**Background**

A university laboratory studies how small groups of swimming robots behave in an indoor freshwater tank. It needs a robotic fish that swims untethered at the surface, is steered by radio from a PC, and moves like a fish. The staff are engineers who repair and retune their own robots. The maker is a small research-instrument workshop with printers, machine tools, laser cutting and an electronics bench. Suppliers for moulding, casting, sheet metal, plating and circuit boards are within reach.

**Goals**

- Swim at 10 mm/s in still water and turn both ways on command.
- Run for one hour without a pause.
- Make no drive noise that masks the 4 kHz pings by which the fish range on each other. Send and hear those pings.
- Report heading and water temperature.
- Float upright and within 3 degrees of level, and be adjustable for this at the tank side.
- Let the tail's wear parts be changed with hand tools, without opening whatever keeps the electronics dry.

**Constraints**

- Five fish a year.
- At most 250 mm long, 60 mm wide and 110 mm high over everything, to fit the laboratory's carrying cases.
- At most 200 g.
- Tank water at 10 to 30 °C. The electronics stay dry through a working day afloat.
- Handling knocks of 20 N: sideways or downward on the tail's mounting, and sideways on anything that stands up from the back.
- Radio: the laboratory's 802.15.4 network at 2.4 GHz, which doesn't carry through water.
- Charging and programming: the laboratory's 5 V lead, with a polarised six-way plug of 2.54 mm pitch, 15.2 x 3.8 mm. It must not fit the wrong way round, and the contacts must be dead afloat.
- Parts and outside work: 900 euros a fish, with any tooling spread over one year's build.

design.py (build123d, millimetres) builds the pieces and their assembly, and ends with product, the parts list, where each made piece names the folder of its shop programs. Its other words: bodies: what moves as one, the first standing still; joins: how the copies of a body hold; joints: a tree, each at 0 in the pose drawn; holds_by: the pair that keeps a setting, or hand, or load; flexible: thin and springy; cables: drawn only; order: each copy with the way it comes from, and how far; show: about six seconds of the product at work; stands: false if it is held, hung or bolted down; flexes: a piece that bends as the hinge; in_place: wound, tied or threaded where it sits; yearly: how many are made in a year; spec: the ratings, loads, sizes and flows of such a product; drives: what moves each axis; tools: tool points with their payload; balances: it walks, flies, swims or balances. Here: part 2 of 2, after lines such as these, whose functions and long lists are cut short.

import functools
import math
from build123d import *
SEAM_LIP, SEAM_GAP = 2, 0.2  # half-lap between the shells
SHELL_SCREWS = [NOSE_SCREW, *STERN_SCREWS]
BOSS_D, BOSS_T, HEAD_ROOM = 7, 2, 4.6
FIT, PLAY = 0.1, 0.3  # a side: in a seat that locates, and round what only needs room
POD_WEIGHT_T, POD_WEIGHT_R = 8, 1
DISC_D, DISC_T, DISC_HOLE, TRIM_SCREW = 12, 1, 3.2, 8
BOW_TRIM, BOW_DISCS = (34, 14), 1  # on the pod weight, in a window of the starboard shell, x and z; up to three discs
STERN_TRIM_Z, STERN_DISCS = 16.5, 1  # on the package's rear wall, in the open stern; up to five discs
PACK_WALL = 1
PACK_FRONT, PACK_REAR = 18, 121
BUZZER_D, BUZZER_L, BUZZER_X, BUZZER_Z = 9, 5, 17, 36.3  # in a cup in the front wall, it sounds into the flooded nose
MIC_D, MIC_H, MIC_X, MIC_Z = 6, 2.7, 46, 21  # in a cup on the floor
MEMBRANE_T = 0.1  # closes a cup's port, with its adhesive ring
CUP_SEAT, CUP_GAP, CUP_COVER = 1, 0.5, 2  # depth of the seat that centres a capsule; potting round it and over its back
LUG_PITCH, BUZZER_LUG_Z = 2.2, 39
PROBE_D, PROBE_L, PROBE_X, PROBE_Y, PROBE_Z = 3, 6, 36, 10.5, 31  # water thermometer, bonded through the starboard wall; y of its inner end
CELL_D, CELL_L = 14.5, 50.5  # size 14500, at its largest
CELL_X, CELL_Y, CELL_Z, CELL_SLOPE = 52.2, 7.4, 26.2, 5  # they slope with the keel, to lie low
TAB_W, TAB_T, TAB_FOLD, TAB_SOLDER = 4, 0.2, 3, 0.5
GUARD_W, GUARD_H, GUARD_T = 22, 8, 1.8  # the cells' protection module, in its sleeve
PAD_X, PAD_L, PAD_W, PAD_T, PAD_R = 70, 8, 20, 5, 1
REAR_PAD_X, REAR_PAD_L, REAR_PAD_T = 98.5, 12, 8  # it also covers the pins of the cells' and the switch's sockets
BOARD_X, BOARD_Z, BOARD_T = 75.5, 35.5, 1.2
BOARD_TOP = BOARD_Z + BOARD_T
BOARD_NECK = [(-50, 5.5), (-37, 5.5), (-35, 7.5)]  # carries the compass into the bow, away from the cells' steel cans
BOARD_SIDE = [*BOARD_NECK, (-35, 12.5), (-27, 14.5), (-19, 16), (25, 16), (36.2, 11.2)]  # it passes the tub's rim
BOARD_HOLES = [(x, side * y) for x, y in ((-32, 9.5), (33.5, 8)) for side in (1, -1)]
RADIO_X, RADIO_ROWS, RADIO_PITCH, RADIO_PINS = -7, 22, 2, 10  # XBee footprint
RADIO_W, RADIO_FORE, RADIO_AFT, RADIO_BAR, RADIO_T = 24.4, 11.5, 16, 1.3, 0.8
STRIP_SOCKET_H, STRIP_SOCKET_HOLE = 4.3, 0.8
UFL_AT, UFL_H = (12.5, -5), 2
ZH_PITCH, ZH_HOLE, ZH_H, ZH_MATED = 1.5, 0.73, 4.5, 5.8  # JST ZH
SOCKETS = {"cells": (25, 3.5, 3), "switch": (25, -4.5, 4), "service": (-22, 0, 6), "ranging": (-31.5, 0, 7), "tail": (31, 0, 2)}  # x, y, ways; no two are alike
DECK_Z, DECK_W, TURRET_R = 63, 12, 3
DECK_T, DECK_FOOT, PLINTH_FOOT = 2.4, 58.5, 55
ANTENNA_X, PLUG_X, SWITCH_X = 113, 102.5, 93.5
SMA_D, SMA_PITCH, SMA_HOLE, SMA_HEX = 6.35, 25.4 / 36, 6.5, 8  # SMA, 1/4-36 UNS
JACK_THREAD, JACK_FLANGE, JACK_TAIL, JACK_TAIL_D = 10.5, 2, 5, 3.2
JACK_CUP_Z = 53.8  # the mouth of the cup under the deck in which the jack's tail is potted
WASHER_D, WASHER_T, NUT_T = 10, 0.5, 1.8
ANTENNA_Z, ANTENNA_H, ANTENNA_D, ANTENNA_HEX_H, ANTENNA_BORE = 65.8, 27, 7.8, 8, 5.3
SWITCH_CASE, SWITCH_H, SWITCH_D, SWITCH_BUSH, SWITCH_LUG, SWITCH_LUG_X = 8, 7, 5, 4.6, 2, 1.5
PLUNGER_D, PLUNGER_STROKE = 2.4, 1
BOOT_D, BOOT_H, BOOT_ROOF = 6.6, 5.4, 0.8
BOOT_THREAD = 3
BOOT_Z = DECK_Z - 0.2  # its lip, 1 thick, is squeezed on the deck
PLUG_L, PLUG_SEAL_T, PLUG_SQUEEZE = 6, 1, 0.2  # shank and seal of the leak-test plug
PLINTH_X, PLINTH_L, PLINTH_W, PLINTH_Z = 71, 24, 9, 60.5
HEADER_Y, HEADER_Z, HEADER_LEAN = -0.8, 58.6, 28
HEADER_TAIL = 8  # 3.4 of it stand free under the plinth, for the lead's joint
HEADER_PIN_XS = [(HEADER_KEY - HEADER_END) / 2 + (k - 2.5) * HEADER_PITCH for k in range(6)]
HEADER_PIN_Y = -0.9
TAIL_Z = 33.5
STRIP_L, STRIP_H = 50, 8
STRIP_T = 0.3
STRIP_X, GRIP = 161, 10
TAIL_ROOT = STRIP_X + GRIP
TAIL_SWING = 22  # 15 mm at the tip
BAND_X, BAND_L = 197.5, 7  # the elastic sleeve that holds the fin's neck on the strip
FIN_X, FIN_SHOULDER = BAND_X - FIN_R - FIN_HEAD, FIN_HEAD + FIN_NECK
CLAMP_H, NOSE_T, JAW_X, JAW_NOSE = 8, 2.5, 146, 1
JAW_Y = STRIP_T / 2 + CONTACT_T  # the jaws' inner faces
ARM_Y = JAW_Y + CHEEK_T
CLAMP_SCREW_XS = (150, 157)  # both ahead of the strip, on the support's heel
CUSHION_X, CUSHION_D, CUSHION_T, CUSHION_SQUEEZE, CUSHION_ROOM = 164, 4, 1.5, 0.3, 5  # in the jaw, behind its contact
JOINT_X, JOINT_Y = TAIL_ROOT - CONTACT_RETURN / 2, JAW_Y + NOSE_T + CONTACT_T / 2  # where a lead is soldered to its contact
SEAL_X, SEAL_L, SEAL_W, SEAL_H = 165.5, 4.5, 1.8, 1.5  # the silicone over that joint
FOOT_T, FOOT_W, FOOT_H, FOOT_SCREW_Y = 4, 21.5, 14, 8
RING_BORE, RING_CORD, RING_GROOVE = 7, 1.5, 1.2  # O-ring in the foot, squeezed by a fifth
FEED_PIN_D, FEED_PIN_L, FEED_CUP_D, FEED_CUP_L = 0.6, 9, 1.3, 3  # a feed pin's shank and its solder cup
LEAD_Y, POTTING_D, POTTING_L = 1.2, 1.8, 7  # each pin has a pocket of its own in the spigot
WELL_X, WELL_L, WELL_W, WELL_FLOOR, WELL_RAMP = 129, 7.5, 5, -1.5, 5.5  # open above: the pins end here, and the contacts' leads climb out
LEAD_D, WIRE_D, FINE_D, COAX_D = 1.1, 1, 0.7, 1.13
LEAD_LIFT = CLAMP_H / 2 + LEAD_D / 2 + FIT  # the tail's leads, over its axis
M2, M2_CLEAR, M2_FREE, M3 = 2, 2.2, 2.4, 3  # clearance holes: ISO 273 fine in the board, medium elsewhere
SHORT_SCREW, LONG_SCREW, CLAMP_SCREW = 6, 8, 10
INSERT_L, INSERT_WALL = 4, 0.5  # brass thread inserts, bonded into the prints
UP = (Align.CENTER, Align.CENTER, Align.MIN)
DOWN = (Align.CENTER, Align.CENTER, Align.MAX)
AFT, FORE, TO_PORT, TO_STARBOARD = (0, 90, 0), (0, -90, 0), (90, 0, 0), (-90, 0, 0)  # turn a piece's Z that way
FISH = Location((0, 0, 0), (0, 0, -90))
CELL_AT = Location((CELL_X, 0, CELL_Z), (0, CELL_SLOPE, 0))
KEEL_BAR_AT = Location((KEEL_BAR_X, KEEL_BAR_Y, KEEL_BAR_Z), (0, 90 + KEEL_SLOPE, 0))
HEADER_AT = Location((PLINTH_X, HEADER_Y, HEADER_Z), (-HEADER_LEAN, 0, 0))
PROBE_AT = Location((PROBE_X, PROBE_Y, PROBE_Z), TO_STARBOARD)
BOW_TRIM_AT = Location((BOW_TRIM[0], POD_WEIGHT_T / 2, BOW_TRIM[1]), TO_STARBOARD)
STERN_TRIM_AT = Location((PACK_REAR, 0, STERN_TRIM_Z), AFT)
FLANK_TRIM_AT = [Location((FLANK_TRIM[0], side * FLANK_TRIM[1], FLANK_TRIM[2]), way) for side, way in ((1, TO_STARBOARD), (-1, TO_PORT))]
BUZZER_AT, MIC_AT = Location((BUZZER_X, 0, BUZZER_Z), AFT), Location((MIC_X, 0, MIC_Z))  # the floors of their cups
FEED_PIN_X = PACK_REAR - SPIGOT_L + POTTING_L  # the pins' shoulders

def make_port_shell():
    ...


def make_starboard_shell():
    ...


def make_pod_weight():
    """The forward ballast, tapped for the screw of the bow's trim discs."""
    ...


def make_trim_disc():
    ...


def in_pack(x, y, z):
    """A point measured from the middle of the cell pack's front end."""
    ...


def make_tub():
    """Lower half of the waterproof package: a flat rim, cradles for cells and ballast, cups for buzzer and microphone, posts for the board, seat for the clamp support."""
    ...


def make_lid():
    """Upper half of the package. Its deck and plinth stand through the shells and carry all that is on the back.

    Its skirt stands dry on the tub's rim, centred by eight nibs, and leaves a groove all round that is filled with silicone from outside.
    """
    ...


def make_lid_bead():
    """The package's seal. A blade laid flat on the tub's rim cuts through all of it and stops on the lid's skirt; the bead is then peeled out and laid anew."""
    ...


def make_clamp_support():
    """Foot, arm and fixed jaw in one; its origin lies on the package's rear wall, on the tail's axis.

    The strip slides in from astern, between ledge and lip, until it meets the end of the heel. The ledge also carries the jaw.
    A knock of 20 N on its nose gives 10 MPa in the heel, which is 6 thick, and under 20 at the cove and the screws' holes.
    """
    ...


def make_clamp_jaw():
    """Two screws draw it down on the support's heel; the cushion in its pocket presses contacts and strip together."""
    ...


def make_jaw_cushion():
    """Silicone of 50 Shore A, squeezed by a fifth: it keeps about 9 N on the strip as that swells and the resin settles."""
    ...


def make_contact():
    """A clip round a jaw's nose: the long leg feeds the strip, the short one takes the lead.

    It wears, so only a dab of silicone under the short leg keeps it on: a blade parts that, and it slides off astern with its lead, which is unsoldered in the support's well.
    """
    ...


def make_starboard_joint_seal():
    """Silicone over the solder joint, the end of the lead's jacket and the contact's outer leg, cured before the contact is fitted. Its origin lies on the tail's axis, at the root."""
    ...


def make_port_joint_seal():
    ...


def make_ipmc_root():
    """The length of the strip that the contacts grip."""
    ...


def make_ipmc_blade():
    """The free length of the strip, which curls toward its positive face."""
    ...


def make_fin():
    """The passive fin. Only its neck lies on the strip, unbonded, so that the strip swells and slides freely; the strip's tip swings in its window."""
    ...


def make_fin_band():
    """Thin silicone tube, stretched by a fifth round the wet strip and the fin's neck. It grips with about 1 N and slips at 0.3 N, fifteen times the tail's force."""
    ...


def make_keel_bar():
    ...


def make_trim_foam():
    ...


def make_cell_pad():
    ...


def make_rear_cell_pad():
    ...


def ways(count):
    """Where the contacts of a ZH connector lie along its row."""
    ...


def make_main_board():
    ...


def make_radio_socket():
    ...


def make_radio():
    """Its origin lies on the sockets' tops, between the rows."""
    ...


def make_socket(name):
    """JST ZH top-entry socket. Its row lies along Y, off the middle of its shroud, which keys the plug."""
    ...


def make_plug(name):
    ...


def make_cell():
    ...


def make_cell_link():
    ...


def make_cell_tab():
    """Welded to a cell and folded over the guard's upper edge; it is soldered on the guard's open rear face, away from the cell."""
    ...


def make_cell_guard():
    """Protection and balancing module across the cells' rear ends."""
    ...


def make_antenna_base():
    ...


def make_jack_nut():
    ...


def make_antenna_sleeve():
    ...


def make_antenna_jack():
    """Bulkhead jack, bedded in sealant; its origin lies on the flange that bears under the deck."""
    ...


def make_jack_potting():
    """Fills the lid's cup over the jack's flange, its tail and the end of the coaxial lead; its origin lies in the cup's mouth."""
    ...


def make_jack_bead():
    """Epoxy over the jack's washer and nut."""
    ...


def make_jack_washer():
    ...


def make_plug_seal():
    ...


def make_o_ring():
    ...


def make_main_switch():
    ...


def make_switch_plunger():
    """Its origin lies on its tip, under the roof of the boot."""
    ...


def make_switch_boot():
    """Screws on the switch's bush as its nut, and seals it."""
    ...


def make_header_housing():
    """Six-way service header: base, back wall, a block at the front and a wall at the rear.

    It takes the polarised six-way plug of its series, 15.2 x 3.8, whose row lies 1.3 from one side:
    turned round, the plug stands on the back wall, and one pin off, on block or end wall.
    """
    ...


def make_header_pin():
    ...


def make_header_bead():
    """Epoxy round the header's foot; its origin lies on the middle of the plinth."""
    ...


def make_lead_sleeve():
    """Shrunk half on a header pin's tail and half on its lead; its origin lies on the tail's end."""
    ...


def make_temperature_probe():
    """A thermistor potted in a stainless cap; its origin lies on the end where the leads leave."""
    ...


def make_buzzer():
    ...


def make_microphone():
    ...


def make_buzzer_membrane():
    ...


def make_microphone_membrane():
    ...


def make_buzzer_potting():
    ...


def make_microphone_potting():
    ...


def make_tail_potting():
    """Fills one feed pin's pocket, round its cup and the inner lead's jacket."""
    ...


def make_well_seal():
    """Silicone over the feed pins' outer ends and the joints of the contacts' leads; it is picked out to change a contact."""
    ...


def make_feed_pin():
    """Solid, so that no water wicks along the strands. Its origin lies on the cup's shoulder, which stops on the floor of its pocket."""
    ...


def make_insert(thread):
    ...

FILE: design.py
def make_pan_screw(length):
    """ISO 7045, M2."""
    with BuildPart() as screw:
        Cylinder(2, 1.6, align=UP)
        fillet(screw.edges().group_by(Axis.Z)[-1], 0.85)
        Cylinder(M2 / 2, length, align=DOWN)
        chamfer(screw.edges().group_by(Axis.Z)[0], 0.24)
        with Locations((0, 0, 1.6)):
            Box(2, 0.5, 1, align=DOWN, mode=Mode.SUBTRACT)
            Box(0.5, 2, 1, align=DOWN, mode=Mode.SUBTRACT)
    return screw.part


def make_trim_screw():
    """ISO 7380, M3."""
    with BuildPart() as screw:
        Cylinder(2.85, 1.65, align=UP)
        fillet(screw.edges().group_by(Axis.Z)[-1], 1.4)
        Cylinder(M3 / 2, TRIM_SCREW, align=DOWN)
        chamfer(screw.edges().group_by(Axis.Z)[0], 0.36)
        with BuildSketch(Plane.XY.offset(1.65)):
            RegularPolygon(1, 6, major_radius=False)
        extrude(amount=-1.1, mode=Mode.SUBTRACT)
    return screw.part


def make_test_plug():
    """ISO 4762, M3 x 6; it closes the port through which the package is leak-tested."""
    with BuildPart() as screw:
        Cylinder(2.75, 3, align=UP)
        chamfer(screw.edges().group_by(Axis.Z)[-1], 0.3)
        Cylinder(M3 / 2, PLUG_L, align=DOWN)
        chamfer(screw.edges().group_by(Axis.Z)[0], 0.36)
        with BuildSketch(Plane.XY.offset(3)):
            RegularPolygon(1.25, 6, major_radius=False)
        extrude(amount=-1.6, mode=Mode.SUBTRACT)
    return screw.part


def socket_at(name):
    x, y, _ = SOCKETS[name]
    return Location((BOARD_X + x, y, BOARD_TOP))


def placed(point):
    """A point or direction of the fish's frame in the product's."""
    return [round(v, 3) for v in (FISH * Location(Vector(point))).position]


def cable(d, colour, corners):
    """A lead on the hull from its first corner to its last, each corner between them rounded to a little over three diameters."""
    corners = [Vector(corner) for corner in corners]
    runs = [(b - a).normalized() for a, b in zip(corners, corners[1:])]
    stations = [(corners[0], runs[0])]
    for corner, before, after in zip(corners[1:], runs, runs[1:]):
        back = 3.1 * d * math.tan(math.radians(before.get_angle(after)) / 2)
        stations += [(corner - before * back, before), (corner + after * back, after)]
    stations.append((corners[-1], runs[-1]))
    return {"d": d, "finish": f"{colour} plastic", "through": [["hull", placed(at), placed(way)] for at, way in stations]}


def plug_ends(name):
    """Where the leads leave the top of a plug."""
    x, y, count = SOCKETS[name]
    return [(BOARD_X + x, y + way, BOARD_TOP + ZH_MATED) for way in ways(count)]


def inner_tail_lead(x, y, z):
    pin = math.copysign(LEAD_Y, y)
    return cable(LEAD_D, "#d0301c", [(x, y, z), (x, y, z + 4), (x + 7.2, y, z + 4), (x + 7.2, pin, TAIL_Z), (FEED_PIN_X - FEED_CUP_L, pin, TAIL_Z)])


def outer_tail_lead(side):
    y, top = side * LEAD_Y, TAIL_Z + LEAD_LIFT
    return cable(LEAD_D, "#d0301c", [
        (FEED_PIN_X + FEED_PIN_L, y, TAIL_Z), (WELL_X + WELL_L, y, TAIL_Z), (WELL_X + WELL_L + WELL_RAMP - 1, y, top),
        (JAW_X + 3, y, top), (SEAL_X - 2, side * JOINT_Y, top), (JOINT_X, side * JOINT_Y, top),
    ])


def cell_lead(colour, x, y, z):
    guard, rear = in_pack(CELL_L + TAB_T + GUARD_T, y - WIRE_D / 2, 2.5), BOARD_X + BOARD_SIDE[-1][0] + WIRE_D
    return cable(WIRE_D, colour, [guard, (rear, guard.Y, guard.Z), (rear, y, z + 5), (x, y, z + 5), (x, y, z)])


def tap_lead():
    """From the link between the cells to the guard, which watches each cell by itself."""
    link, guard, over = -TAB_T / 2, CELL_L + TAB_T, TAB_W / 2 + 2.3
    return cable(FINE_D, "blue", [in_pack(x, 0, z) for x, z in ((link, TAB_W / 2), (link, over), (guard - 8, over), (guard, 3.2))])


def switch_lead(side, x, y, z):
    """With a loop to starboard, so that the lid can lie open beside the tub."""
    lug_x, lug_z, nest = SWITCH_X + side * SWITCH_LUG_X, DECK_Z - DECK_T - SWITCH_H - SWITCH_LUG, 0.6 * side
    level, near, far, bight, back = lug_z - 3.2, 6.9 + nest, 14.4 - nest, 78.5 + nest, x + 0.6 - nest
    loop = [(lug_x, 0), (lug_x, near), (bight, near), (bight, far), (back, far), (back, y)]
    return cable(WIRE_D, "red", [(lug_x, 0, lug_z), *[(*corner, level) for corner in loop], (x, y, z)])


def service_lead(colour, pin_x, x, y, z):
    """Aft and back again over the radio, with the same slack."""
    tail, down = ((HEADER_AT * Location((pin_x, HEADER_PIN_Y, -depth))).position for depth in (HEADER_TAIL, HEADER_TAIL + 8))
    bight, high, low = SWITCH_X - 3.5, z + 8.3, z + 3.6
    return cable(FINE_D, colour, [tail, down, (down.X + 8, y, high), (bight, y, high), (bight, y, low), (x, y, low), (x, y, z)])


def antenna_lead():
    """Looped to port, with the same slack."""
    x, y, z = UFL
    return cable(COAX_D, "grey", [
        UFL, (x - 4, y - 3, z + 1.5), (x - 13, y - 3, z + 1.5), (x - 13, y - 10.2, z + 2.5), (SWITCH_X, y - 10.2, z + 3),
        (ANTENNA_X - 6, -7, JACK_CUP_Z - 3.7), (ANTENNA_X, 0, JACK_CUP_Z - 3.7), (ANTENNA_X, 0, JACK_END),
    ])


def buzzer_lead(colour, side, x, y, z):
    back, lug = BUZZER_X + MEMBRANE_T + BUZZER_L, side * LUG_PITCH / 2
    return cable(FINE_D, colour, [(back, lug, BUZZER_LUG_Z), (back + CUP_COVER + 3, lug, BUZZER_LUG_Z), (x - 8, y, z + 3), (x, y, z + 3), (x, y, z)])


def microphone_lead(colour, side, x, y, z):
    """Up past the starboard side of the board's neck."""
    lug, riser = side * LUG_PITCH / 2, (BOARD_X + BOARD_NECK[1][0] - 0.5, BOARD_NECK[1][1] + 2 + side / 2)
    return cable(FINE_D, colour, [(MIC_X, lug, MIC_Z + MEMBRANE_T + MIC_H), (MIC_X, lug, MIC_Z + 6.5), (*riser, BOARD_Z - 4), (*riser, z + 2.5), (x, y, z + 2.5), (x, y, z)])


def probe_lead(colour, side, x, y, z):
    """The same way, over the microphone's leads."""
    apart = side * (FINE_D + FIT) / 2
    lug, riser, level = PROBE_X - apart, PROBE_Y - PACK_WALL - 2.5, z + 3.8 + apart
    return cable(FINE_D, colour, [(lug, PROBE_Y, PROBE_Z), (lug, riser, PROBE_Z), (lug, riser, level), (x, y, level), (x, y, z)])


if __name__ == "__main__":
    screw, long_screw, insert = make_pan_screw(SHORT_SCREW), make_pan_screw(LONG_SCREW), make_insert(M2)
    contact, cell, pin, radio_socket = make_contact(), make_cell(), make_header_pin(), make_radio_socket()
    disc, trim_screw, m3_insert, sleeve, feed_pin = make_trim_disc(), make_trim_screw(), make_insert(M3), make_lead_sleeve(), make_feed_pin()
    clamp_screw, potting = make_pan_screw(CLAMP_SCREW), make_tail_potting()
    assembly = Compound(children=[
        FISH * make_port_shell(),  # Port shell-1
        FISH * make_starboard_shell(),  # Starboard shell-1
        *[FISH * Location((x, SEAM_LIP, z), TO_STARBOARD) * insert for x, z in SHELL_SCREWS],  # Shell insert
        *[FISH * Location((x, SEAM_LIP + BOSS_T, z), TO_STARBOARD) * screw for x, z in SHELL_SCREWS],  # Shell screw
        FISH * make_tub(),  # Tub-1
        FISH * make_lid(),  # Lid-1
        FISH * make_lid_bead(),  # Lid bead-1
        FISH * Location((PACK_REAR, 0, 0), (90, 90, 0)) * make_trim_foam(),  # Trim foam-1
        FISH * Location((0, POD_WEIGHT_T / 2, 0), TO_PORT) * make_pod_weight(),  # Pod weight-1
        FISH * KEEL_BAR_AT * make_keel_bar(),  # Keel bar-1
        *[FISH * BOW_TRIM_AT * Location((0, 0, k * DISC_T)) * disc for k in range(BOW_DISCS)],  # Trim disc
        *[FISH * STERN_TRIM_AT * Location((0, 0, k * DISC_T)) * disc for k in range(STERN_DISCS)],  # Trim disc
        *[FISH * at * disc for at in FLANK_TRIM_AT],  # Trim disc
        FISH * BOW_TRIM_AT * Location((0, 0, BOW_DISCS * DISC_T)) * trim_screw,  # Trim screw-1
        FISH * STERN_TRIM_AT * Location((0, 0, STERN_DISCS * DISC_T)) * trim_screw,  # Trim screw-2
        FISH * STERN_TRIM_AT * m3_insert,  # Trim insert-1
        *[FISH * at * m3_insert for at in FLANK_TRIM_AT],  # Flank insert
        *[FISH * at * Location((0, 0, DISC_T)) * trim_screw for at in FLANK_TRIM_AT],  # Flank screw
        FISH * CELL_AT * Location((0, CELL_Y, 0), AFT) * cell,  # Cell-1
        FISH * CELL_AT * Location((CELL_L, -CELL_Y, 0), FORE) * cell,  # Cell-2
        FISH * CELL_AT * make_cell_link(),  # Cell link-1
        *[FISH * CELL_AT * Location((CELL_L, side * CELL_Y, 0)) * make_cell_tab() for side in (1, -1)],  # Cell tab
        FISH * CELL_AT * Location((CELL_L + TAB_T, 0, 0)) * make_cell_guard(),  # Cell guard-1
        FISH * Location((PAD_X, 0, BOARD_Z - PAD_T)) * make_cell_pad(),  # Cell pad-1
        FISH * Location((REAR_PAD_X, 0, BOARD_Z - REAR_PAD_T)) * make_rear_cell_pad(),  # Rear cell pad-1
        FISH * Location((BOARD_X, 0, BOARD_Z)) * make_main_board(),  # Main board-1
        *[FISH * Location((BOARD_X + x, y, BOARD_Z)) * insert for x, y in BOARD_HOLES],  # Post insert
        *[FISH * Location((BOARD_X + x, y, BOARD_TOP)) * screw for x, y in BOARD_HOLES],  # Board screw
        *[FISH * Location((BOARD_X + RADIO_X, side * RADIO_ROWS / 2, BOARD_TOP)) * radio_socket for side in (1, -1)],  # Radio socket
        FISH * Location((BOARD_X + RADIO_X, 0, BOARD_TOP + STRIP_SOCKET_H)) * make_radio(),  # Radio-1
        FISH * socket_at("tail") * make_socket("tail"),  # Two-way socket-1
        FISH * socket_at("tail") * make_plug("tail"),  # Two-way plug-1
        FISH * socket_at("cells") * make_socket("cells"),  # Cell socket-1
        FISH * socket_at("cells") * make_plug("cells"),  # Cell plug-1
        FISH * socket_at("switch") * make_socket("switch"),  # Switch socket-1
        FISH * socket_at("switch") * make_plug("switch"),  # Switch plug-1
        FISH * socket_at("service") * make_socket("service"),  # Service socket-1
        FISH * socket_at("service") * make_plug("service"),  # Service plug-1
        FISH * socket_at("ranging") * make_socket("ranging"),  # Ranging socket-1
        FISH * socket_at("ranging") * make_plug("ranging"),  # Ranging plug-1
        FISH * Location((ANTENNA_X, 0, DECK_Z - DECK_T)) * make_antenna_jack(),  # Antenna jack-1
        FISH * Location((ANTENNA_X, 0, DECK_Z)) * make_jack_washer(),  # Jack washer-1
        FISH * Location((ANTENNA_X, 0, DECK_Z + WASHER_T)) * make_jack_nut(),  # Jack nut-1
        FISH * Location((ANTENNA_X, 0, JACK_CUP_Z)) * make_jack_potting(),  # Jack potting-1
        FISH * Location((ANTENNA_X, 0, DECK_Z)) * make_jack_bead(),  # Jack bead-1
        FISH * Location((ANTENNA_X, 0, ANTENNA_Z)) * make_antenna_base(),  # Antenna base-1
        FISH * Location((ANTENNA_X, 0, ANTENNA_Z + ANTENNA_HEX_H)) * make_antenna_sleeve(),  # Antenna sleeve-1
        FISH * Location((SWITCH_X, 0, DECK_Z - DECK_T)) * make_main_switch(),  # Main switch-1
        FISH * Location((SWITCH_X, 0, BOOT_Z + BOOT_H - BOOT_ROOF)) * make_switch_plunger(),  # Switch plunger-1
        FISH * Location((SWITCH_X, 0, BOOT_Z)) * make_switch_boot(),  # Switch boot-1
        FISH * Location((PLUG_X, 0, DECK_Z)) * m3_insert,  # Plug insert-1
        FISH * Location((PLUG_X, 0, DECK_Z)) * make_plug_seal(),  # Plug seal-1
        FISH * Location((PLUG_X, 0, DECK_Z + PLUG_SEAL_T - PLUG_SQUEEZE)) * make_test_plug(),  # Test plug-1
        FISH * HEADER_AT * make_header_housing(),  # Header housing-1
        FISH * Location((PLINTH_X, 0, PLINTH_Z)) * make_header_bead(),  # Header bead-1
        *[FISH * HEADER_AT * Location((x, HEADER_PIN_Y, 0)) * pin for x in HEADER_PIN_XS],  # Header pin
        *[FISH * HEADER_AT * Location((x, HEADER_PIN_Y, -HEADER_TAIL)) * sleeve for x in HEADER_PIN_XS],  # Lead sleeve
        FISH * BUZZER_AT * make_buzzer_membrane(),  # Buzzer membrane-1
        FISH * BUZZER_AT * Location((0, 0, MEMBRANE_T + BUZZER_L), (180, 0, 0)) * make_buzzer(),  # Buzzer-1
        FISH * BUZZER_AT * make_buzzer_potting(),  # Buzzer potting-1
        FISH * MIC_AT * make_microphone_membrane(),  # Microphone membrane-1
        FISH * MIC_AT * Location((0, 0, MEMBRANE_T + MIC_H), (180, 0, 0)) * make_microphone(),  # Microphone-1
        FISH * MIC_AT * make_microphone_potting(),  # Microphone potting-1
        FISH * PROBE_AT * make_temperature_probe(),  # Temperature probe-1
        FISH * Location((PACK_REAR, 0, TAIL_Z)) * make_clamp_support(),  # Clamp support-1
        FISH * Location((PACK_REAR + RING_GROOVE / 2, 0, TAIL_Z), AFT) * make_o_ring(),  # Support O-ring-1
        *[FISH * Location((FEED_PIN_X, side * LEAD_Y, TAIL_Z), AFT) * potting for side in (1, -1)],  # Tail potting
        FISH * Location((WELL_X, 0, TAIL_Z), AFT) * make_well_seal(),  # Well seal-1
        *[FISH * Location((FEED_PIN_X, side * LEAD_Y, TAIL_Z), AFT) * feed_pin for side in (1, -1)],  # Feed pin
        *[FISH * Location((PACK_REAR, side * FOOT_SCREW_Y, TAIL_Z), AFT) * insert for side in (1, -1)],  # Wall insert
        *[FISH * Location((PACK_REAR + FOOT_T, side * FOOT_SCREW_Y, TAIL_Z), AFT) * long_screw for side in (1, -1)],  # Support screw
        FISH * Location((JAW_X, -JAW_Y, TAIL_Z), TO_STARBOARD) * make_clamp_jaw(),  # Clamp jaw-1
        FISH * Location((CUSHION_X, CUSHION_SQUEEZE - CUSHION_T - JAW_Y, TAIL_Z), TO_STARBOARD) * make_jaw_cushion(),  # Jaw cushion-1
        FISH * Location((TAIL_ROOT, -STRIP_T / 2, TAIL_Z), TO_PORT) * contact,  # Contact-1
        FISH * Location((TAIL_ROOT, STRIP_T / 2, TAIL_Z), TO_STARBOARD) * contact,  # Contact-2
        FISH * Location((TAIL_ROOT, 0, TAIL_Z)) * make_port_joint_seal(),  # Port joint seal-1
        FISH * Location((TAIL_ROOT, 0, TAIL_Z)) * make_starboard_joint_seal(),  # Starboard joint seal-1
        *[FISH * Location((x, ARM_Y, TAIL_Z), TO_STARBOARD) * clamp_screw for x in CLAMP_SCREW_XS],  # Clamp screw
        FISH * Location((TAIL_ROOT, 0, TAIL_Z)) * make_ipmc_root(),  # IPMC root-1
        FISH * Location((TAIL_ROOT, 0, TAIL_Z)) * make_ipmc_blade(),  # IPMC blade-1
        FISH * Location((FIN_X, STRIP_T / 2, TAIL_Z), TO_STARBOARD) * make_fin(),  # Fin-1
        FISH * Location((BAND_X, 0, TAIL_Z)) * make_fin_band(),  # Fin band-1
    ])

KNOCK = 20
HULL_PAINT = "#1e2b22 paint"
RESIN_GREEN = {"material": "resin", "finish": HULL_PAINT}
IPMC = {"bought": "IPMC bending actuator, platinum on Nafion, 50 x 8 x 0.3, 3.3 V 0.3 A", "material": "ionomer plastic", "finish": "#5c4a2c plastic"}
ANTENNA = "stub antenna 2.45 GHz quarter wave, RP-SMA plug, 27 mm"
SWITCH = "subminiature latching push switch M5, on-off, 30 V 3 A"
HEADER = "service header 1x6, 2.54 mm pitch, polarised, 3 A"
UFL = (BOARD_X + RADIO_X + UFL_AT[0], UFL_AT[1], BOARD_TOP + STRIP_SOCKET_H + RADIO_BAR + RADIO_T + UFL_H - 0.6)
JACK_END = DECK_Z - DECK_T - JACK_TAIL
PLUGS = ["Two-way plug-1", "Switch plug-1", "Cell plug-1", "Ranging plug-1", "Service plug-1"]
BOARD_SOCKETS = [plug.replace("plug", "socket") for plug in PLUGS]
POST_INSERTS, WALL_INSERTS = [f"Post insert-{k}" for k in range(1, 5)], ["Wall insert-1", "Wall insert-2"]
SHELL_INSERTS = [f"Shell insert-{k}" for k in range(1, 4)]
HEADER_PINS, SLEEVES = ([f"{name}-{k}" for k in range(1, 7)] for name in ("Header pin", "Lead sleeve"))
FEED_PINS, TAIL_POTTINGS = ["Feed pin-1", "Feed pin-2"], ["Tail potting-1", "Tail potting-2"]
BOW_LEADS = [  # by the ways of the ranging plug; the third is empty
    (buzzer_lead, "orange", -1, 0), (buzzer_lead, "black", 1, 1), (microphone_lead, "white", -1, 3), (microphone_lead, "black", 1, 4), (probe_lead, "yellow", -1, 5), (probe_lead, "black", 1, 6),
]
HEADER_UP = placed((0, math.sin(math.radians(HEADER_LEAN)), math.cos(math.radians(HEADER_LEAN))))
ASTERN, AHEAD, STARBOARD, PORT, ABOVE, BELOW = (placed(way) for way in ((1, 0, 0), (-1, 0, 0), (0, 1, 0), (0, -1, 0), (0, 0, 1), (0, 0, -1)))


def thread(male, d, pitch, start, end):
    return [{"male": male, "d": d, "pitch": pitch, "from": [0, 0, start], "to": [0, 0, end]}]


def bonded_insert(d, pitch, grams):
    """Resin doesn't melt, so these are the knurled kind that is set in epoxy."""
    return {"bought": f"knurled bond-in insert M{d} x {INSERT_L}", "material": "brass", "finish": "brass", "grams": grams, "threads": thread(False, d, pitch, 0, -INSERT_L)}


def silicone(where, grams, colour):
    return {"bought": f"neutral-cure silicone sealant, {where}", "material": "silicone", "finish": f"{colour} plastic", "grams": grams}


def epoxy(where, grams):
    return {"bought": f"epoxy potting compound, {where}", "material": "epoxy resin", "finish": "#a8996f plastic", "grams": grams}


def acoustic_membrane(diameter):
    return {"bought": f"self-adhesive acoustic membrane, non-porous, {diameter} across, IP68", "material": "PET", "finish": "black plastic", "grams": 0.005}


def zh(kind, lead):
    count = SOCKETS[lead][2]
    name = f"JST ZH socket B{count}B-ZR, {count} ways, 1 A" if kind == "socket" else f"JST ZH plug ZHR-{count}, {count} ways, 1 A"
    return {"bought": name, "material": "nylon", "finish": "white plastic", "grams": round(0.03 * (count + 1), 2)}


product = {
    "name": "Robotic fish with an IPMC tail",
    "yearly": 5,
    "pieces": {
        "Port shell": {"folder": "port_shell", **RESIN_GREEN},
        "Starboard shell": {"folder": "starboard_shell", **RESIN_GREEN},
        "Tub": {"folder": "tub", **RESIN_GREEN},
        "Lid": {"folder": "lid", **RESIN_GREEN},
        "Clamp support": {"folder": "clamp_support", **RESIN_GREEN},
        "Clamp jaw": {"folder": "clamp_jaw", "material": "phenolic laminate", "finish": "#77734a plastic"},
        "Contact": {"folder": "contact", "material": "copper", "finish": "gold"},
        "Keel bar": {"folder": "keel_bar", "material": "stainless steel 316", "finish": "stainless steel"},
        "Pod weight": {"folder": "pod_weight", "material": "stainless steel 316", "finish": "stainless steel"},
        "Trim disc": {"folder": "trim_disc", "material": "stainless steel 316", "finish": HULL_PAINT},
        "Trim foam": {"folder": "trim_foam", "material": "foam", "finish": "black foam"},
        "Cell pad": {"folder": "cell_pad", "material": "foam", "finish": "grey foam"},
        "Rear cell pad": {"folder": "rear_cell_pad", "material": "foam", "finish": "grey foam"},
        "Jaw cushion": {"folder": "jaw_cushion", "material": "silicone", "finish": "grey rubber"},
        "Fin": {"folder": "fin", "material": "PET", "finish": "clear"},
        "Fin band": {"bought": "elastic silicone sleeve, bore 4.5, wall 0.3, 7 long", "material": "silicone", "finish": "#8f9c82 plastic", "grams": 0.05},
        "Main board": {"folder": "main_board", "material": "FR4", "finish": "green"},
        "IPMC root": {**IPMC, "grams": 0.06},  # root and blade are one strip
        "IPMC blade": {**IPMC, "grams": 0.24, "flexible": True},
        "Cell": {"bought": "lithium-ion cell 14500, 3.7 V, 0.75 Ah", "material": "nickel steel can with filling", "finish": "blue plastic", "grams": 19.5},
        "Cell link": {"bought": "nickel cell link 4 x 18.8 x 0.2", "material": "nickel", "finish": "nickel", "grams": 0.13},
        "Cell tab": {"bought": "nickel cell tab 4 x 13 x 0.2", "material": "nickel", "finish": "nickel", "grams": 0.13},
        "Cell guard": {"bought": "2S lithium protection module 7.4 V 3 A with balancer and thermistor 100k", "material": "FR4", "finish": "green", "grams": 0.8},
        "Radio": {"bought": "XBee radio module 802.15.4, 3.3 V 50 mA, U.FL", "material": "glass epoxy board", "finish": "blue plastic", "grams": 3},
        "Radio socket": {"bought": "XBee socket strip, 10 ways at 2 mm, 2 A", "material": "pbt, glass-filled", "finish": "black plastic", "grams": 0.24},
        "Two-way socket": zh("socket", "tail"),
        "Two-way plug": zh("plug", "tail"),
        "Cell socket": zh("socket", "cells"),
        "Cell plug": zh("plug", "cells"),
        "Switch socket": zh("socket", "switch"),
        "Switch plug": zh("plug", "switch"),
        "Service socket": zh("socket", "service"),
        "Service plug": zh("plug", "service"),
        "Ranging socket": zh("socket", "ranging"),
        "Ranging plug": zh("plug", "ranging"),
        "Antenna base": {"bought": ANTENNA, "material": "brass", "finish": "gold", "grams": 2.1, "threads": thread(False, SMA_D, SMA_PITCH, 0, ANTENNA_BORE)},
        "Antenna sleeve": {"bought": ANTENNA, "material": "TPE", "finish": "black plastic", "grams": 1.2},
        "Antenna jack": {"bought": "sealed RP-SMA bulkhead jack for 1.13 coaxial lead, 50 ohm, IP68 unmated", "material": "brass", "finish": "gold", "grams": 2.6, "threads": thread(True, SMA_D, SMA_PITCH, 0, JACK_THREAD)},
        "Jack nut": {"bought": "SMA panel nut 1/4-36", "material": "brass", "finish": "gold", "grams": 0.35, "threads": thread(False, SMA_D, SMA_PITCH, 0, NUT_T)},
        "Jack washer": {"bought": "SMA washer 6.5 x 10", "material": "brass", "finish": "gold", "grams": 0.2},
        "Support O-ring": {"bought": "ORING 7x1.5", "material": "rubber EPDM"},
        "Main switch": {"bought": SWITCH, "material": "nylon, brass bush", "finish": "black plastic", "grams": 1.3, "threads": thread(True, SWITCH_D, 0.5, 0, SWITCH_BUSH)},
        "Switch plunger": {"bought": SWITCH, "material": "nylon", "finish": "black plastic", "grams": 0.04},
        "Switch boot": {"bought": "sealing boot with nut M5 x 0.5", "material": "silicone", "finish": "#b5321e plastic", "grams": 0.3, "threads": thread(False, SWITCH_D, 0.5, 0, BOOT_THREAD)},  # it is moulded round a brass nut
        "Header housing": {"bought": HEADER, "material": "nylon", "finish": "black plastic", "grams": 0.5},
        "Header pin": {"bought": HEADER, "material": "brass", "finish": "tin", "grams": 0.06},
        "Lead sleeve": {"bought": "heat-shrink sleeve, adhesive-lined, 5 long", "material": "polyolefin", "finish": "black plastic", "grams": 0.01},
        "Temperature probe": {"bought": "sealed temperature probe, NTC thermistor 10k in a stainless cap 3 x 6, IP68", "material": "stainless steel 316", "finish": "stainless steel", "grams": 0.15},
        "Buzzer": {"bought": "sealed piezo buzzer 9 x 5, IP67, 4 kHz, 3.3 V 3 mA", "material": "PBT", "finish": "black plastic", "grams": 0.6},
        "Microphone": {"bought": "sealed ranging microphone, electret, 6 x 2.7, IP67, 2 V 0.5 mA", "material": "aluminium", "finish": "black", "grams": 0.25},
        "Buzzer membrane": acoustic_membrane(BUZZER_D),
        "Microphone membrane": acoustic_membrane(MIC_D),
        "Buzzer potting": epoxy("in a cup", 0.24),
        "Microphone potting": epoxy("in a cup", 0.11),
        "Jack potting": epoxy("in a cup", 0.3),
        "Tail potting": epoxy("in a feed pin's pocket", 0.01),
        "Feed pin": {"bought": "solid terminal pin with solder cup, shank 0.6, 12 long, 2 A", "material": "brass", "finish": "gold", "grams": 0.05},
        "Port joint seal": silicone("over a tail lead's joint", 0.03, "#77734a"),
        "Starboard joint seal": silicone("over a tail lead's joint", 0.03, "#77734a"),
        "Well seal": silicone("over the feed pins' joints", 0.1, "#1e2b22"),
        "Lid bead": silicone("in the seam", 0.48, "#1e2b22"),
        "Jack bead": epoxy("round a nut", 0.1),
        "Header bead": epoxy("round a foot", 0.05),
        "Test plug": {"bought": "ISO4762 M3x6", "material": "PA6", "finish": "#33331f plastic", "grams": 0.1},

        "Plug seal": {"bought": "flat sealing washer 3 x 6 x 1", "material": "rubber EPDM", "finish": "black rubber", "grams": 0.05},
        "Plug insert": bonded_insert(M3, 0.5, 0.19),
        "Trim insert": bonded_insert(M3, 0.5, 0.19),
        "Flank insert": bonded_insert(M3, 0.5, 0.19),
        "Post insert": bonded_insert(M2, 0.4, 0.13),
        "Wall insert": bonded_insert(M2, 0.4, 0.13),
        "Shell insert": bonded_insert(M2, 0.4, 0.13),
        "Shell screw": {"bought": "ISO7045 M2x6", "material": "stainless steel 316", "finish": "stainless steel"},
        "Board screw": {"bought": "ISO7045 M2x6", "material": "stainless steel 316", "finish": "stainless steel"},
        "Support screw": {"bought": "ISO7045 M2x8", "material": "stainless steel 316", "finish": "stainless steel"},
        "Clamp screw": {"bought": "ISO7045 M2x10", "material": "stainless steel 316", "finish": "stainless steel"},
        "Trim screw": {"bought": "ISO7380 M3x8", "material": "stainless steel 316", "finish": "black"},
        "Flank screw": {"bought": "ISO7380 M3x8", "material": "PA6", "finish": "#33331f plastic", "grams": 0.1},
    },
    "bodies": {"hull": [], "tail": ["IPMC blade-1", "Fin-1", "Fin band-1"], "plunger": ["Switch plunger-1"]},
    "joins": [
        # silicone; lid and tub are bonded by the bead in their groove alone
        ["Lid-1", "Tub-1", "glue"], ["Antenna jack-1", "Lid-1", "glue"],
        ["Port joint seal-1", "Contact-1", "glue"], ["Starboard joint seal-1", "Contact-2", "glue"], *[["Well seal-1", pin, "glue"] for pin in FEED_PINS],
        ["Contact-1", "Clamp jaw-1", "glue"], ["Contact-2", "Clamp support-1", "glue"],
        ["Trim foam-1", "Lid-1", "glue"], ["Pod weight-1", "Port shell-1", "glue"], ["Cell pad-1", "Main board-1", "glue"], ["Rear cell pad-1", "Main board-1", "glue"],
        # epoxy
        ["Keel bar-1", "Tub-1", "glue"], ["Plug insert-1", "Lid-1", "glue"], ["Temperature probe-1", "Tub-1", "glue"], ["Trim insert-1", "Tub-1", "glue"],
        ["Jack potting-1", "Antenna jack-1", "glue"], *[[part, "Lid-1", "glue"] for part in ("Jack potting-1", "Jack bead-1", "Header bead-1")],
        *[[f"{capsule} potting-1", part, "glue"] for capsule in ("Buzzer", "Microphone") for part in (f"{capsule}-1", "Tub-1")],
        *[[potting, part, "glue"] for potting, pin in zip(TAIL_POTTINGS, FEED_PINS) for part in (pin, "Clamp support-1")],
        *[[part, "Lid-1", "glue"] for part in ["Header housing-1", *HEADER_PINS]],
        *[[insert, "Tub-1", "glue"] for insert in POST_INSERTS + WALL_INSERTS],
        *[[insert, "Port shell-1", "glue"] for insert in SHELL_INSERTS],
        ["Flank insert-1", "Starboard shell-1", "glue"], ["Flank insert-2", "Port shell-1", "glue"],
        # by their own adhesive
        ["Buzzer membrane-1", "Tub-1", "glue"], ["Microphone membrane-1", "Tub-1", "glue"], *[[sleeve, pin, "glue"] for sleeve, pin in zip(SLEEVES, HEADER_PINS)],
        # by the sleeve's stretch
        ["Fin band-1", "Fin-1", "clamp"], ["Fin band-1", "IPMC blade-1", "clamp"],
        # spot welds and solder
        *[[strap, f"Cell-{k}", "weld"] for k in (1, 2) for strap in ("Cell link-1", f"Cell tab-{k}")],
        *[["Cell guard-1", f"Cell tab-{k}", "solder"] for k in (1, 2)],
        *[[socket, "Main board-1", "solder"] for socket in ["Radio socket-1", "Radio socket-2", *BOARD_SOCKETS]],
        # these are plugged in, held by their contacts' springs, and pull out by hand
        ["Radio-1", "Radio socket-1", "press"], ["Radio-1", "Radio socket-2", "press"],
        *[[plug, socket, "press"] for plug, socket in zip(PLUGS, BOARD_SOCKETS)],
    ],
    "joints": [
        # The strip curls along its whole free length; a hinge at the clamp gives its tip the same sweep
        {"name": "tail bend", "type": "hinge", "on": "hull", "moves": "tail", "at": placed((TAIL_ROOT, 0, TAIL_Z)), "axis": ABOVE, "range": [-TAIL_SWING, TAIL_SWING], "flexes": "IPMC blade-1"},
        {"name": "main switch", "type": "slide", "on": "hull", "moves": "plunger", "at": placed((SWITCH_X, 0, DECK_Z)), "axis": BELOW, "range": [0, PLUNGER_STROKE], "holds_by": ["Main switch-1", "Switch plunger-1"]},
    ],
    "drives": [{"joint": "tail bend", "by": ["IPMC root-1", "IPMC blade-1"], "rated": 0.0004, "peak": 0.0008, "speed": 180}],
    "tools": [{"on": "IPMC blade-1", "at": placed((STRIP_X + STRIP_L, 0, TAIL_Z)), "payload_kg": 0}],
    "balances": True,  # it swims
    "stands": False,  # nothing holds it: it floats, righted by its ballast, and lies on its side ashore
    # Rails
    #   7.4 V, 0.2 A, 0.35 A peak: two cells in series, guard with middle tap and thermistor, three leads to socket BT1, resettable fuse of 0.75 A, main switch on two leads at J2
    #   3.3 V, 0.3 A without pause, 0.6 A at each reversal: step-down converter U1 (2 A, loses 0.15 W), then R1 and R2 (0.5 ohm), for the tail's bridge alone
    #   3.3 V, 0.1 A: step-down converter U4 (loses 0.06 W), for controller, radio, compass, temperature probe and buzzer
    #   3.2 V, 1.2 mA: from that rail through R27 and C25, for the tuned amplifier; 2.9 V, 0.6 mA: on through R28 and C26, for the microphone and Q5
    #   5 V, 0.6 A, ashore only: supply on the service header, six leads to J3, diode D1, step-up charger U6 (8.4 V, 0.3 A; the cells' thermistor stops it hot or cold)
    #     That supply also closes the four switches of U5, to reset, clock, data and 3.3 V sense; afloat they are open, and all six pins are dead
    # Drives and sensors
    #   IPMC strip, 3.1 V of either polarity: bridge Q1 to Q4 (4 A), J5, two red leads by the potted feed pins to the contacts; no brake, no encoder
    #   buzzer, 4 kHz: controller pin 15 and inverter U8 in antiphase, J4, two leads; temperature probe: two leads, J4, controller pin 2
    #   microphone: two leads, J4, amplifier Q5, band-pass U7 (4 kHz, 1.3 kHz wide), anti-alias filter, controller pin 3
    #   compass U3 (I2C): on the board's neck; radio: in its sockets, coaxial lead to the antenna's jack
    #   stop: the main switch cuts the cells from logic and tail; resistors hold the bridge off unless the controller drives it
    "cables": [
        *[inner_tail_lead(*end) for end in plug_ends("tail")],
        *[outer_tail_lead(side) for side in (-1, 1)],
        *[cell_lead(colour, *end) for colour, end in zip(("red", "black", "white"), plug_ends("cells"))],
        tap_lead(),
        *[switch_lead(side, *end) for side, end in zip((-1, 1), plug_ends("switch")[1:3])],
        *[service_lead(colour, x, *end) for colour, x, end in zip(("white", "orange", "red", "black", "yellow", "green"), HEADER_PIN_XS[::-1], plug_ends("service"))],
        *[lead(colour, side, *plug_ends("ranging")[way]) for lead, colour, side, way in BOW_LEADS],
        antenna_lead(),
    ],
    "order": [
        {"group": "cell pack", "steps": [
            {"put": ["Cell-1", "Cell-2"]},
            {"put": ["Cell link-1"], "from": AHEAD, "travel": 10},
            {"put": ["Cell tab-1", "Cell tab-2"], "from": ASTERN, "travel": 10},
            {"put": ["Cell guard-1"], "from": placed(in_pack(0, 0, -1) - in_pack(0, 0, 0)), "travel": 15},
        ]},
        {"group": "electronics", "steps": [
            {"put": ["Main board-1"]},
            {"put": ["Radio socket-1", "Radio socket-2", *BOARD_SOCKETS], "from": ABOVE, "travel": 10},
            {"put": ["Radio-1"], "from": ABOVE, "travel": 10},
            {"put": ["Cell pad-1", "Rear cell pad-1"], "from": BELOW, "travel": 10},
        ]},
        {"group": "service header", "steps": [{"put": ["Header housing-1", *HEADER_PINS]}]},
        {"group": "fitted lid", "steps": [
            {"put": ["Lid-1"]},
            {"put": ["Plug insert-1"], "from": ABOVE, "travel": 10},
            {"put": ["Antenna jack-1"], "from": BELOW, "travel": 35},
            {"put": ["Main switch-1", "Switch plunger-1"], "from": BELOW, "travel": 35},
            {"put": ["Jack washer-1"], "from": ABOVE, "travel": 15},
            {"put": ["Jack nut-1", "Switch boot-1"], "from": ABOVE, "travel": 15},
            {"put": ["@service header"], "from": HEADER_UP, "travel": 20},
            {"put": SLEEVES, "from": [-v for v in HEADER_UP], "travel": 6},
            {"put": ["Jack potting-1", "Jack bead-1", "Header bead-1"], "in_place": "poured"},
        ]},
        {"group": "port contact", "steps": [{"put": ["Contact-1"]}, {"put": ["Port joint seal-1"], "in_place": "poured"}]},
        {"group": "starboard contact", "steps": [{"put": ["Contact-2"]}, {"put": ["Starboard joint seal-1"], "in_place": "poured"}]},
        {"group": "support", "steps": [
            {"put": ["Clamp support-1"]},
            {"put": FEED_PINS, "from": AHEAD, "travel": 15},
            {"put": TAIL_POTTINGS, "in_place": "poured"},
            {"put": ["Support O-ring-1"], "from": AHEAD, "travel": 10},
            {"put": ["@starboard contact"], "from": ASTERN, "travel": 15},
            {"put": ["Well seal-1"], "in_place": "poured"},
        ]},
        {"group": "port side", "steps": [
            {"put": ["Port shell-1"]},
            {"put": [*SHELL_INSERTS, "Pod weight-1"], "from": STARBOARD, "travel": 15},
            {"put": ["Flank insert-2"], "from": PORT, "travel": 10},
        ]},
        {"group": "starboard side", "steps": [{"put": ["Starboard shell-1"]}, {"put": ["Flank insert-1"], "from": STARBOARD, "travel": 10}]},
        {"group": "jaw", "steps": [
            {"put": ["Clamp jaw-1"]},
            {"put": ["Jaw cushion-1"], "from": STARBOARD, "travel": 5},
            {"put": ["@port contact"], "from": ASTERN, "travel": 15},
        ]},
        {"group": "finned strip", "steps": [
            {"put": ["IPMC root-1", "IPMC blade-1"]},
            {"put": ["Fin-1"], "from": STARBOARD, "travel": 5},
            {"put": ["Fin band-1"], "in_place": "opened"},
        ]},
        {"put": ["Tub-1"]},
        {"put": POST_INSERTS, "from": ABOVE, "travel": 15},
        {"put": [*WALL_INSERTS, "Trim insert-1"], "from": ASTERN, "travel": 10},
        {"put": ["Temperature probe-1"], "from": STARBOARD, "travel": 10},
        *[{"put": [part], "path": [placed((10, 0, 0)), placed((0, 0, 15))]} for part in ("Buzzer membrane-1", "Buzzer-1")],
        *[{"put": [part], "from": ABOVE, "travel": 25} for part in ("Microphone membrane-1", "Microphone-1")],
        {"put": ["Buzzer potting-1", "Microphone potting-1"], "in_place": "poured"},
        {"put": ["Keel bar-1"], "from": ABOVE, "travel": 35},
        {"put": ["@cell pack"], "from": ABOVE, "travel": 30},
        {"put": ["@support"], "from": ASTERN, "travel": 15},
        {"put": ["Support screw-1", "Support screw-2"], "from": ASTERN, "travel": 60},
        {"put": ["@electronics"], "from": ABOVE, "travel": 20},
        {"put": [f"Board screw-{k}" for k in range(1, 5)], "from": ABOVE, "travel": 20},
        {"put": PLUGS, "from": ABOVE, "travel": 12},
        {"put": ["@fitted lid"], "from": ABOVE, "travel": 20},
        {"put": ["Lid bead-1"], "in_place": "poured"},
        {"put": ["Plug seal-1"], "from": ABOVE, "travel": 15},
        {"put": ["Test plug-1"], "from": ABOVE, "travel": 20},
        {"put": ["Trim foam-1"], "from": ASTERN, "travel": 10},
        {"put": ["@port side"], "from": PORT, "travel": 35},
        {"put": ["@starboard side"], "from": STARBOARD, "travel": 30},
        {"put": [f"Shell screw-{k}" for k in range(1, 4)], "from": STARBOARD, "travel": 20},
        {"put": ["@finned strip"], "from": ASTERN, "travel": 15},
        {"put": ["@jaw"], "from": PORT, "travel": 15},
        {"put": ["Clamp screw-1", "Clamp screw-2"], "from": STARBOARD, "travel": 15},
        {"put": ["Antenna base-1", "Antenna sleeve-1"], "from": ABOVE, "travel": 15},
        *[{"put": [f"Trim disc-{k + 1}"], "from": STARBOARD, "travel": 10} for k in range(BOW_DISCS)],
        {"put": ["Trim screw-1"], "from": STARBOARD, "travel": 15},
        *[{"put": [f"Trim disc-{BOW_DISCS + k + 1}"], "from": ASTERN, "travel": 30} for k in range(STERN_DISCS)],
        {"put": ["Trim screw-2"], "from": ASTERN, "travel": 35},
        *[{"put": [f"Trim disc-{BOW_DISCS + STERN_DISCS + k}"], "from": way, "travel": 10} for k, way in ((1, STARBOARD), (2, PORT))],
        *[{"put": [f"Flank screw-{k}"], "from": way, "travel": 15} for k, way in ((1, STARBOARD), (2, PORT))],
    ],
    "show": [
        *[{"move": {"tail bend": side * TAIL_SWING}, "seconds": 0.5} for side in (1, -1) * 3],  # cruising at 1 Hz
        *[{"move": {"tail bend": angle}, "seconds": 0.25} for angle in (TAIL_SWING, 0) * 3],  # a beat to starboard only turns it
        *[{"move": {"tail bend": angle}, "seconds": 0.25} for angle in (-TAIL_SWING, 0) * 3],
    ],
    # It floats with the waterline at z = 57, its centre of mass 3 mm under its centre of buoyancy.
    "spec": {
        "size": [50, 225, 93], "grams": 164, "volts": 7.4, "watts": 1.7, "run_hours": 1,  # watts: beating at 2 Hz without pause, with the surge of each reversal
        "loads": [  # knocks in handling, a dozen times its weight
            {"on": "Clamp support-1", "newtons": KNOCK, "way": STARBOARD, "at": placed((TAIL_ROOT, JAW_Y, TAIL_Z))},
            {"on": "Clamp support-1", "newtons": KNOCK, "way": BELOW, "at": placed((TAIL_ROOT, JAW_Y, TAIL_Z))},
            {"on": "Antenna sleeve-1", "newtons": KNOCK, "way": STARBOARD, "at": placed((ANTENNA_X, 0, ANTENNA_Z + ANTENNA_H))},
        ],
    },
}
